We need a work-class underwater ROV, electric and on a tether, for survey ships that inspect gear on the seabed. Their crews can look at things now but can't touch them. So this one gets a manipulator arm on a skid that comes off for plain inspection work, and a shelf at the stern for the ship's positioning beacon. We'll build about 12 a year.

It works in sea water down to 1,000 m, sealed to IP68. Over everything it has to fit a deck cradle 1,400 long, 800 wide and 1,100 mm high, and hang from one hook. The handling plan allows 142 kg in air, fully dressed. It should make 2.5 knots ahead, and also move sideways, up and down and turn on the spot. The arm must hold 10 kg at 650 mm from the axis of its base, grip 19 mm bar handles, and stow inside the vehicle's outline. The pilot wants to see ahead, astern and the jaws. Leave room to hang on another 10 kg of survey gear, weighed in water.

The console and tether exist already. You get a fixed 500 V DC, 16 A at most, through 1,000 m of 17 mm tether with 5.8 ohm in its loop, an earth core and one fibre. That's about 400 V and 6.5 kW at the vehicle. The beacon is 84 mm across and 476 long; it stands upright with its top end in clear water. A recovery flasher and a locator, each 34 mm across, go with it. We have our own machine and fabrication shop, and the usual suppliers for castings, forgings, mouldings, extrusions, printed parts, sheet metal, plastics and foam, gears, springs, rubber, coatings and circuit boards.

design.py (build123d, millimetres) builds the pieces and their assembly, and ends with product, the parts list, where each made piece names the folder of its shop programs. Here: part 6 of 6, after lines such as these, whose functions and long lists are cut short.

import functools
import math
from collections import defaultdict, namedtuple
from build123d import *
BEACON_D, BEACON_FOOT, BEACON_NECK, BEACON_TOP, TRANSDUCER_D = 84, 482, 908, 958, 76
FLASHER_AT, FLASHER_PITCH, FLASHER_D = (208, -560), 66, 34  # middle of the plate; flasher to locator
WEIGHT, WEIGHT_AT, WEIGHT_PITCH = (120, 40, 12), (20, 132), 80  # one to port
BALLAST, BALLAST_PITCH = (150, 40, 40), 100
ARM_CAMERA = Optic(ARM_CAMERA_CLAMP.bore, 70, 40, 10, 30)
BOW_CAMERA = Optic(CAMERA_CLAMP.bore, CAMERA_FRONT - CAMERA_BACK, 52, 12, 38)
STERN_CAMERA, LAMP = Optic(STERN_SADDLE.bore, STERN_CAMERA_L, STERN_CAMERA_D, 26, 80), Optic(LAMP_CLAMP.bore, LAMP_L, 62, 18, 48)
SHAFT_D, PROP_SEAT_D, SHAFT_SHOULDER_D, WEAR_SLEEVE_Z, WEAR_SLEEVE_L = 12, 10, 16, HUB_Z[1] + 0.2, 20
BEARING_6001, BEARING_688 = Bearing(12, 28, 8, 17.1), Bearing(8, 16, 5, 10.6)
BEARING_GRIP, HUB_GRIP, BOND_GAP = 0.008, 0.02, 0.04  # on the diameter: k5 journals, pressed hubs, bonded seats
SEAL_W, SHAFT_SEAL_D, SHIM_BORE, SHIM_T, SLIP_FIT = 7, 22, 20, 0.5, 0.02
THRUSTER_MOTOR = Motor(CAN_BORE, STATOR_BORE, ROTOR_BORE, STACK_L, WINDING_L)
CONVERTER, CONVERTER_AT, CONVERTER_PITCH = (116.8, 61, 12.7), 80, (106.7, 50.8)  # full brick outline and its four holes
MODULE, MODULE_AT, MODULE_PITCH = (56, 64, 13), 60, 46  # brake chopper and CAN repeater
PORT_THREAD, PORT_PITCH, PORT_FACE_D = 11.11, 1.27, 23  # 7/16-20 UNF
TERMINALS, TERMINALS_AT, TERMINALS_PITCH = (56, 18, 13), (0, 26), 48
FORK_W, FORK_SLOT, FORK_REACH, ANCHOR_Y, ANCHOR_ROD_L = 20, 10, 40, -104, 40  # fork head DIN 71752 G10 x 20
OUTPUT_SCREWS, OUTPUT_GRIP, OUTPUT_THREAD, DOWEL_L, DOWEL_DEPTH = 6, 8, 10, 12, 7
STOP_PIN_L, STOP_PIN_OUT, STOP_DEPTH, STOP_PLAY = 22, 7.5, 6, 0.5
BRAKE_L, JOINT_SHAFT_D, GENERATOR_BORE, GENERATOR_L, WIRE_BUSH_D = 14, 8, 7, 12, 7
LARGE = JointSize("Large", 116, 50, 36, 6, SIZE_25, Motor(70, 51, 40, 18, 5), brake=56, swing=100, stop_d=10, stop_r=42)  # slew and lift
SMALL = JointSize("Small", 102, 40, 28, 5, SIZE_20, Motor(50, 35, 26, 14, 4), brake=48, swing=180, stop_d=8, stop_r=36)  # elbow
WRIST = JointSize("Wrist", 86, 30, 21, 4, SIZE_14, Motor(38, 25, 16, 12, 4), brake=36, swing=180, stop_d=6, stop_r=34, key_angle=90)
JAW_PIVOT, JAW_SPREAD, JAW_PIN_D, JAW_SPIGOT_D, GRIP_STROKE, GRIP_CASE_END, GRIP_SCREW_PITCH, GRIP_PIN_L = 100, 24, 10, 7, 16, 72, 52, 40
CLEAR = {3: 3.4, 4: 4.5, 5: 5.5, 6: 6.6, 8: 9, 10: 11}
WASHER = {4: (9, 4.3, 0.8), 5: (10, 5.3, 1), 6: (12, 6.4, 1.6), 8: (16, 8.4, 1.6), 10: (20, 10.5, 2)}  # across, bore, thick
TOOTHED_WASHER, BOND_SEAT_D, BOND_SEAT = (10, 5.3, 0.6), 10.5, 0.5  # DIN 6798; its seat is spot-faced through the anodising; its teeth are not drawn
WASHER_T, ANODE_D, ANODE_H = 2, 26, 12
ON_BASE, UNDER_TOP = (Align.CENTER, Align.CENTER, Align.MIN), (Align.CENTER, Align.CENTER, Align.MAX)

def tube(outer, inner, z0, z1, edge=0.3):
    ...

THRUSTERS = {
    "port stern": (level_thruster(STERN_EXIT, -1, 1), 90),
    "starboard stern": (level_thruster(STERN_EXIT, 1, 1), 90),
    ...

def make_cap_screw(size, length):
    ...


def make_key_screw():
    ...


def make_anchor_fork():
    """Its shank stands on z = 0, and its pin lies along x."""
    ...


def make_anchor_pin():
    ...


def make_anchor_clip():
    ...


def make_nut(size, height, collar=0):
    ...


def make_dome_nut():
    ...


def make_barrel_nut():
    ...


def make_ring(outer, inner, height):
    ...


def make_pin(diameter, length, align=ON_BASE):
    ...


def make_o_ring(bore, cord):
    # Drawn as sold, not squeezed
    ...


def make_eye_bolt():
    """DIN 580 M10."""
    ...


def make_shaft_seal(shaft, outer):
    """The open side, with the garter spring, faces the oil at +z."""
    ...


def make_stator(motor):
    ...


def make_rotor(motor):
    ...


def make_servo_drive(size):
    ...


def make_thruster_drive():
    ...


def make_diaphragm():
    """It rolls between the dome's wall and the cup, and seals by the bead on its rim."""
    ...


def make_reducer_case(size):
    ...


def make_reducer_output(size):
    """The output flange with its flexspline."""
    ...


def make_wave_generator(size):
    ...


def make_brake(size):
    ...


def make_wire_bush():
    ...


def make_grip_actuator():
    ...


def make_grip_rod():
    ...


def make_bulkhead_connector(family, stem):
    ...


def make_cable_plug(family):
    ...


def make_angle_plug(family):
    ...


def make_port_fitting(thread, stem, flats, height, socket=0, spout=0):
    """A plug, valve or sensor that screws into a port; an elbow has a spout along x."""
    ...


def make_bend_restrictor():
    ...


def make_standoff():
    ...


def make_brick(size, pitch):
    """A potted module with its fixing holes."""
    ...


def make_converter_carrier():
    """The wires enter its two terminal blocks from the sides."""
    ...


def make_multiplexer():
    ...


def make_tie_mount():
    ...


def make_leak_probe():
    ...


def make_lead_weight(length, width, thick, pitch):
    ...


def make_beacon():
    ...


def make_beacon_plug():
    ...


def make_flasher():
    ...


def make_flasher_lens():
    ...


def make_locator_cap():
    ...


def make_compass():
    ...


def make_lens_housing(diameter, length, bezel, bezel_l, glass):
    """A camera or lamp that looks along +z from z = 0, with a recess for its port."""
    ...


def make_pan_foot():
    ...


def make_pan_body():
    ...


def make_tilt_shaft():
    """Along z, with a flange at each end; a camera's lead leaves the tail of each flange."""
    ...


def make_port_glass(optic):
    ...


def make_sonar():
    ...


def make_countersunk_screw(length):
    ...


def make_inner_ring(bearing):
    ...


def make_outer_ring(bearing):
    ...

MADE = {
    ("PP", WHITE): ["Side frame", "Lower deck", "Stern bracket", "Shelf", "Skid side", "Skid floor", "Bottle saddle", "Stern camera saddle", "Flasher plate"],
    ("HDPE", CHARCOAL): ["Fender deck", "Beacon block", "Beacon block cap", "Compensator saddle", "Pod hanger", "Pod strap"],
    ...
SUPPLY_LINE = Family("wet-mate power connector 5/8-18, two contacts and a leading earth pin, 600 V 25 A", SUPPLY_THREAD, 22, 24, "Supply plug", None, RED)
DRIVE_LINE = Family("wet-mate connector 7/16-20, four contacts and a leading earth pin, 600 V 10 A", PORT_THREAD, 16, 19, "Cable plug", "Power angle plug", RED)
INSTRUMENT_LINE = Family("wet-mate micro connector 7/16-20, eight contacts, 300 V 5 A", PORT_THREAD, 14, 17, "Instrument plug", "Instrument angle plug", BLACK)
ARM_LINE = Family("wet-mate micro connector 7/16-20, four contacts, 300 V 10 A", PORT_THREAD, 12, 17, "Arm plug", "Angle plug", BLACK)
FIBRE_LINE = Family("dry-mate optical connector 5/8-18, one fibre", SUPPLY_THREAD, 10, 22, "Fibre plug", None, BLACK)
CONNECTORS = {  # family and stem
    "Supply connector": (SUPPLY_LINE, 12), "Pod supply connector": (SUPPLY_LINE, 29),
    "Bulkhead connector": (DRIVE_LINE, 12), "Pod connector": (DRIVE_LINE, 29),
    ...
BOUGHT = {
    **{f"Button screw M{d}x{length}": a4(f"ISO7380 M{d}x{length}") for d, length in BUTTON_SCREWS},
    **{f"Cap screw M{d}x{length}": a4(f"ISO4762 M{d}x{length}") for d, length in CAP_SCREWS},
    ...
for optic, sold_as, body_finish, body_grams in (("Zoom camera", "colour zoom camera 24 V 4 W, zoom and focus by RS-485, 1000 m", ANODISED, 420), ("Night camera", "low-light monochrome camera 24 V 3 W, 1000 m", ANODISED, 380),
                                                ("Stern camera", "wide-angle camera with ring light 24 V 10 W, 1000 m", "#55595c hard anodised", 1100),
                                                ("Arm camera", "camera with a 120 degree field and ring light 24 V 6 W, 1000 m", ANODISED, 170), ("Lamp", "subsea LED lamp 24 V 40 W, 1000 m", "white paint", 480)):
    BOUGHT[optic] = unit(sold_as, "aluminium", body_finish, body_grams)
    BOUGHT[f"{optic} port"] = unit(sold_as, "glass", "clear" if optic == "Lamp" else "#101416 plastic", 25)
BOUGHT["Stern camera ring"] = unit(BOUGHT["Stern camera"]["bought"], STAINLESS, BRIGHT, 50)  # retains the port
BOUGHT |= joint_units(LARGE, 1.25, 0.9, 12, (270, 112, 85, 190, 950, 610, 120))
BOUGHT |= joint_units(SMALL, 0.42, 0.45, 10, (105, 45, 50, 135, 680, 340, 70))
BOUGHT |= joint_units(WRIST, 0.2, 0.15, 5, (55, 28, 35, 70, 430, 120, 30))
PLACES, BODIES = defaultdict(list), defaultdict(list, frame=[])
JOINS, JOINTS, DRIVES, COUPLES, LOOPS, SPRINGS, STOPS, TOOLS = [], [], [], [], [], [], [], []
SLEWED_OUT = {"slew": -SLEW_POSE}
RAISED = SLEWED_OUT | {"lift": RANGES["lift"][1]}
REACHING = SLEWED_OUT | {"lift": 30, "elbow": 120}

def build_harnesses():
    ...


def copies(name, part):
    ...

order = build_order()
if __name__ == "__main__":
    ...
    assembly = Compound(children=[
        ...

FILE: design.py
        *copies("Cap screw M6x20", make_cap_screw(6, 20)),  # Cap screw M6x20
        *copies("Cap screw M6x40", make_cap_screw(6, 40)),  # Cap screw M6x40
        *copies("Cap screw M8x20", make_cap_screw(8, 20)),  # Cap screw M8x20
        *copies("Cap screw M8x140", make_cap_screw(8, 140)),  # Cap screw M8x140
        *copies("Washer M4", make_ring(*WASHER[4])),  # Washer M4
        *copies("Washer M5", make_ring(*WASHER[5])),  # Washer M5
        *copies("Washer M6", make_ring(*WASHER[6])),  # Washer M6
        *copies("Washer M8", make_ring(*WASHER[8])),  # Washer M8
        *copies("Washer M10", make_ring(*WASHER[10])),  # Washer M10
        *copies("Countersunk screw M4x10", make_countersunk_screw(10)),  # Countersunk screw M4x10
        *copies("Countersunk screw M4x12", make_countersunk_screw(12)),  # Countersunk screw M4x12
        *copies("Key screw", make_key_screw()),  # Key screw
        *copies("Lock nut", make_nut(8, 6.8, 2.4)),  # Lock nut
        *copies("Thin nut", make_nut(8, 4)),  # Thin nut
        *copies("Dome nut", make_dome_nut()),  # Dome nut
        *copies("Anchor nut", make_nut(10, 8.4)),  # Anchor nut
        *copies("Anchor rod", make_pin(10, ANCHOR_ROD_L, UNDER_TOP)),  # Anchor rod
        *copies("Anchor fork", make_anchor_fork()),  # Anchor fork
        *copies("Anchor pin", make_anchor_pin()),  # Anchor pin
        *copies("Anchor clip", make_anchor_clip()),  # Anchor clip
        *copies("Drive pin", make_pin(3, 24)),  # Drive pin
        *copies("Grip pin", make_pin(6, GRIP_PIN_L)),  # Grip pin
        *copies("Barrel nut", make_barrel_nut()),  # Barrel nut
        *copies("Large washer", make_ring(24, 8.4, WASHER_T)),  # Large washer
        *copies("Toothed washer", make_ring(*TOOTHED_WASHER)),  # Toothed washer
        *copies("Float washer", make_ring(40, 10.5, WASHER_T)),  # Float washer
        *copies("Eye bolt", make_eye_bolt()),  # Eye bolt
        *copies("Standoff", make_standoff()),  # Standoff
        *copies("Shaft bearing inner", make_inner_ring(BEARING_6001)),  # Shaft bearing inner
        *copies("Shaft bearing outer", make_outer_ring(BEARING_6001)),  # Shaft bearing outer
        *copies("Tail bearing inner", make_inner_ring(BEARING_688)),  # Tail bearing inner
        *copies("Tail bearing outer", make_outer_ring(BEARING_688)),  # Tail bearing outer
        *copies("Can O ring", make_o_ring(66, 2)),  # Can O ring
        *copies("Pod O ring", make_o_ring(150, 3.53)),  # Pod O ring
        *copies("Bottle O ring", make_o_ring(96, 2)),  # Bottle O ring
        *copies("Piston O ring", make_o_ring(76, 2)),  # Piston O ring
        *copies("Encoder magnet", make_pin(6, 2.5)),  # Encoder magnet
        *copies("Propeller shaft seal", make_shaft_seal(SHAFT_D, SHAFT_SEAL_D)),  # Propeller shaft seal
        *copies("Wear sleeve", tube(SHAFT_D, PROP_SEAT_D + BOND_GAP, 0, WEAR_SLEEVE_L)),  # Wear sleeve
        *copies("Shim ring", make_ring(BEARING_6001.outside, SHIM_BORE, SHIM_T)),  # Shim ring
        *copies("Wire bush", make_wire_bush()),  # Wire bush
        *copies("Diaphragm", make_diaphragm()),  # Diaphragm
        *copies("Thruster stator", make_stator(THRUSTER_MOTOR)),  # Thruster stator
        *copies("Thruster rotor", make_rotor(THRUSTER_MOTOR)),  # Thruster rotor
        *copies("Thruster drive", make_thruster_drive()),  # Thruster drive
        *copies("Grip actuator", make_grip_actuator()),  # Grip actuator
        *copies("Grip rod", make_grip_rod()),  # Grip rod
        *copies("Supply connector", make_bulkhead_connector(*CONNECTORS["Supply connector"])),  # Supply connector
        *copies("Pod supply connector", make_bulkhead_connector(*CONNECTORS["Pod supply connector"])),  # Pod supply connector
        *copies("Bulkhead connector", make_bulkhead_connector(*CONNECTORS["Bulkhead connector"])),  # Bulkhead connector
        *copies("Pod connector", make_bulkhead_connector(*CONNECTORS["Pod connector"])),  # Pod connector
        *copies("Instrument connector", make_bulkhead_connector(*CONNECTORS["Instrument connector"])),  # Instrument connector
        *copies("Arm connector", make_bulkhead_connector(*CONNECTORS["Arm connector"])),  # Arm connector
        *copies("Bottle connector", make_bulkhead_connector(*CONNECTORS["Bottle connector"])),  # Bottle connector
        *copies("Fibre connector", make_bulkhead_connector(*CONNECTORS["Fibre connector"])),  # Fibre connector
        *copies("Pod fibre connector", make_bulkhead_connector(*CONNECTORS["Pod fibre connector"])),  # Pod fibre connector
        *copies("Supply plug", make_cable_plug(SUPPLY_LINE)),  # Supply plug
        *copies("Cable plug", make_cable_plug(DRIVE_LINE)),  # Cable plug
        *copies("Power angle plug", make_angle_plug(DRIVE_LINE)),  # Power angle plug
        *copies("Instrument plug", make_cable_plug(INSTRUMENT_LINE)),  # Instrument plug
        *copies("Instrument angle plug", make_angle_plug(INSTRUMENT_LINE)),  # Instrument angle plug
        *copies("Arm plug", make_cable_plug(ARM_LINE)),  # Arm plug
        *copies("Angle plug", make_angle_plug(ARM_LINE)),  # Angle plug
        *copies("Fibre plug", make_cable_plug(FIBRE_LINE)),  # Fibre plug
        *copies("Beacon plug", make_beacon_plug()),  # Beacon plug
        *copies("Vent plug", make_port_fitting(PORT_THREAD, 12, 16, 8)),  # Vent plug
        *copies("Depth sensor", make_port_fitting(PORT_THREAD, 25, 17, 14, socket=3)),  # Depth sensor
        *copies("Fill valve", make_port_fitting(PORT_THREAD, 12, 22, 20, socket=12)),  # Fill valve
        *copies("Hose elbow", make_port_fitting(PORT_THREAD, 12, 15, 18, spout=18)),  # Hose elbow
        *copies("Oil elbow", make_port_fitting(6, 8, 10, 16, spout=12)),  # Oil elbow
        *copies("Oil nipple", make_port_fitting(6, 8, 10, 16)),  # Oil nipple
        *copies("Oil plug", make_port_fitting(6, 8, 10, 5.5)),  # Oil plug
        *copies("Oil valve", make_port_fitting(6, 8, 10, 5.5, socket=3)),  # Oil valve
        *copies("Bend restrictor", make_bend_restrictor()),  # Bend restrictor
        *copies("Terminal block", make_brick(TERMINALS, TERMINALS_PITCH)),  # Terminal block
        *copies("Pod converter", make_brick(CONVERTER, CONVERTER_PITCH)),  # Pod converter
        *copies("Pod converter carrier", make_converter_carrier()),  # Pod converter carrier
        *copies("Arm converter", make_brick(CONVERTER, CONVERTER_PITCH)),  # Arm converter
        *copies("Arm converter carrier", make_converter_carrier()),  # Arm converter carrier
        *copies("Brake chopper", make_brick(MODULE, MODULE_PITCH)),  # Brake chopper
        *copies("CAN repeater", make_brick(MODULE, MODULE_PITCH)),  # CAN repeater
        *copies("Multiplexer", make_multiplexer()),  # Multiplexer
        *copies("Tie mount", make_tie_mount()),  # Tie mount
        *copies("Leak probe", make_leak_probe()),  # Leak probe
        *copies("Anode", tube(ANODE_D, CLEAR[6], 0, ANODE_H, 0.5)),  # Anode
        *copies("Trim weight", make_lead_weight(*WEIGHT, WEIGHT_PITCH)),  # Trim weight
        *copies("Ballast block", make_lead_weight(*BALLAST, BALLAST_PITCH)),  # Ballast block
        *copies("Beacon", make_beacon()),  # Beacon
        *copies("Beacon ring", tube(TRANSDUCER_D + 4, TRANSDUCER_D, BEACON_NECK, BEACON_NECK + 5)),  # Beacon ring
        *copies("Flasher", make_flasher()),  # Flasher
        *copies("Flasher lens", make_flasher_lens()),  # Flasher lens
        *copies("Locator", make_pin(FLASHER_D, 52)),  # Locator
        *copies("Locator cap", make_locator_cap()),  # Locator cap
        *copies("Compass", make_compass()),  # Compass
        *copies("Sonar", make_sonar()),  # Sonar
        *copies("Pan foot", make_pan_foot()),  # Pan foot
        *copies("Pan body", make_pan_body()),  # Pan body
        *copies("Tilt shaft", make_tilt_shaft()),  # Tilt shaft
        *copies("Zoom camera", make_lens_housing(*BOW_CAMERA)),  # Zoom camera
        *copies("Zoom camera port", make_port_glass(BOW_CAMERA)),  # Zoom camera port
        *copies("Night camera", make_lens_housing(*BOW_CAMERA)),  # Night camera
        *copies("Night camera port", make_port_glass(BOW_CAMERA)),  # Night camera port
        *copies("Arm camera", make_lens_housing(*ARM_CAMERA)),  # Arm camera
        *copies("Arm camera port", make_port_glass(ARM_CAMERA)),  # Arm camera port
        *copies("Stern camera", make_lens_housing(*STERN_CAMERA)),  # Stern camera
        *copies("Stern camera port", make_port_glass(STERN_CAMERA)),  # Stern camera port
        *copies("Lamp", make_lens_housing(*LAMP)),  # Lamp
        *copies("Lamp port", make_port_glass(LAMP)),  # Lamp port
        *copies("Stern camera ring", tube(STERN_CAMERA.bezel - 3, STERN_CAMERA.glass + 8, 0, 4, 1)),  # Stern camera ring
        *copies("Large stator", make_stator(LARGE.motor)),  # Large stator
        *copies("Large rotor", make_rotor(LARGE.motor)),  # Large rotor
        *copies("Large servo drive", make_servo_drive(LARGE)),  # Large servo drive
        *copies("Large brake", make_brake(LARGE)),  # Large brake
        *copies("Large brake hub", tube(14.1, JOINT_SHAFT_D, 1, 8)),  # Large brake hub
        *copies("Large reducer case", make_reducer_case(LARGE)),  # Large reducer case
        *copies("Large reducer output", make_reducer_output(LARGE)),  # Large reducer output
        *copies("Large wave generator", make_wave_generator(LARGE)),  # Large wave generator
        *copies("Large reducer screw", make_cap_screw(LARGE.reducer.bolt, LARGE.reducer.bolt_l)),  # Large reducer screw
        *copies("Large dowel", make_pin(LARGE.screw, DOWEL_L)),  # Large dowel
        *copies("Large stop pin", make_pin(LARGE.stop_d, STOP_PIN_L)),  # Large stop pin
        *copies("Large shaft seal", make_shaft_seal(LARGE.output, LARGE.seal)),  # Large shaft seal
        *copies("Large O ring", make_o_ring(LARGE.bore - 4, 2)),  # Large O ring
        *copies("Small stator", make_stator(SMALL.motor)),  # Small stator
        *copies("Small rotor", make_rotor(SMALL.motor)),  # Small rotor
        *copies("Small servo drive", make_servo_drive(SMALL)),  # Small servo drive
        *copies("Small brake", make_brake(SMALL)),  # Small brake
        *copies("Small brake hub", tube(14.1, JOINT_SHAFT_D, 1, 8)),  # Small brake hub
        *copies("Small reducer case", make_reducer_case(SMALL)),  # Small reducer case
        *copies("Small reducer output", make_reducer_output(SMALL)),  # Small reducer output
        *copies("Small wave generator", make_wave_generator(SMALL)),  # Small wave generator
        *copies("Small reducer screw", make_cap_screw(SMALL.reducer.bolt, SMALL.reducer.bolt_l)),  # Small reducer screw
        *copies("Small dowel", make_pin(SMALL.screw, DOWEL_L)),  # Small dowel
        *copies("Small stop pin", make_pin(SMALL.stop_d, STOP_PIN_L)),  # Small stop pin
        *copies("Small shaft seal", make_shaft_seal(SMALL.output, SMALL.seal)),  # Small shaft seal
        *copies("Small O ring", make_o_ring(SMALL.bore - 4, 2)),  # Small O ring
        *copies("Wrist stator", make_stator(WRIST.motor)),  # Wrist stator
        *copies("Wrist rotor", make_rotor(WRIST.motor)),  # Wrist rotor
        *copies("Wrist servo drive", make_servo_drive(WRIST)),  # Wrist servo drive
        *copies("Wrist brake", make_brake(WRIST)),  # Wrist brake
        *copies("Wrist brake hub", tube(14.1, JOINT_SHAFT_D, 1, 8)),  # Wrist brake hub
        *copies("Wrist reducer case", make_reducer_case(WRIST)),  # Wrist reducer case
        *copies("Wrist reducer output", make_reducer_output(WRIST)),  # Wrist reducer output
        *copies("Wrist wave generator", make_wave_generator(WRIST)),  # Wrist wave generator
        *copies("Wrist reducer screw", make_cap_screw(WRIST.reducer.bolt, WRIST.reducer.bolt_l)),  # Wrist reducer screw
        *copies("Wrist dowel", make_pin(WRIST.screw, DOWEL_L)),  # Wrist dowel
        *copies("Wrist stop pin", make_pin(WRIST.stop_d, STOP_PIN_L)),  # Wrist stop pin
        *copies("Wrist shaft seal", make_shaft_seal(WRIST.output, WRIST.seal)),  # Wrist shaft seal
        *copies("Wrist O ring", make_o_ring(WRIST.bore - 4, 2)),  # Wrist O ring
    ])

    def scene(seconds, turns, **angles):
        port, starboard, vertical = turns
        spins = zip(THRUSTERS, (360 * count for count in (port, starboard, port, starboard, vertical, vertical)))
        return {"move": {**dict(spins), **dict.fromkeys(("pan", "tilt", "slew", "lift", "elbow", "wrist", "grip"), 0), **angles}, "seconds": seconds}

    product = {
        "name": "Work ROV with manipulator skid",
        "yearly": 12,
        "pieces": {**{name: {"folder": name.lower().replace(" ", "_"), "material": material, "finish": finish} for (material, finish), names in MADE.items() for name in names}, **BOUGHT},
        "bodies": dict(BODIES),
        "joins": JOINS,
        "joints": sorted(JOINTS, key=lambda joint: ["frame", "pan body", "shoulder", "upper arm", "forearm", "hand"].index(joint["on"])),
        "couples": COUPLES,
        "loops": LOOPS,
        "stops": STOPS,
        "springs": SPRINGS,
        "drives": DRIVES,
        "tools": TOOLS,
        "balances": True,  # it swims; on deck it stands on its skid
        "harnesses": build_harnesses(),
        "order": order,
        "show": [
            scene(0.7, (0, 0, 3), tilt=-25),
            scene(1.2, (3, 3, 4), pan=-50, tilt=20, **SLEWED_OUT),
            scene(0.8, (4, 2, 4.5), pan=25, **RAISED),
            scene(1.2, (5, 1, 5), pan=15, tilt=-30, grip=GRIP_STROKE, **REACHING),
            scene(0.5, (5, 1, 5.5), pan=15, tilt=-30, grip=2, **REACHING),
            scene(0.8, (4, 0, 4), pan=15, tilt=-20, wrist=90, grip=2, **REACHING),
            scene(1.1, (0, -3, 0), pan=10, elbow=100, wrist=90, grip=2, **RAISED),
        ],
        "spec": {"grams": 142000, "volts": 400, "watts": 6500, "ip": 68},
    }
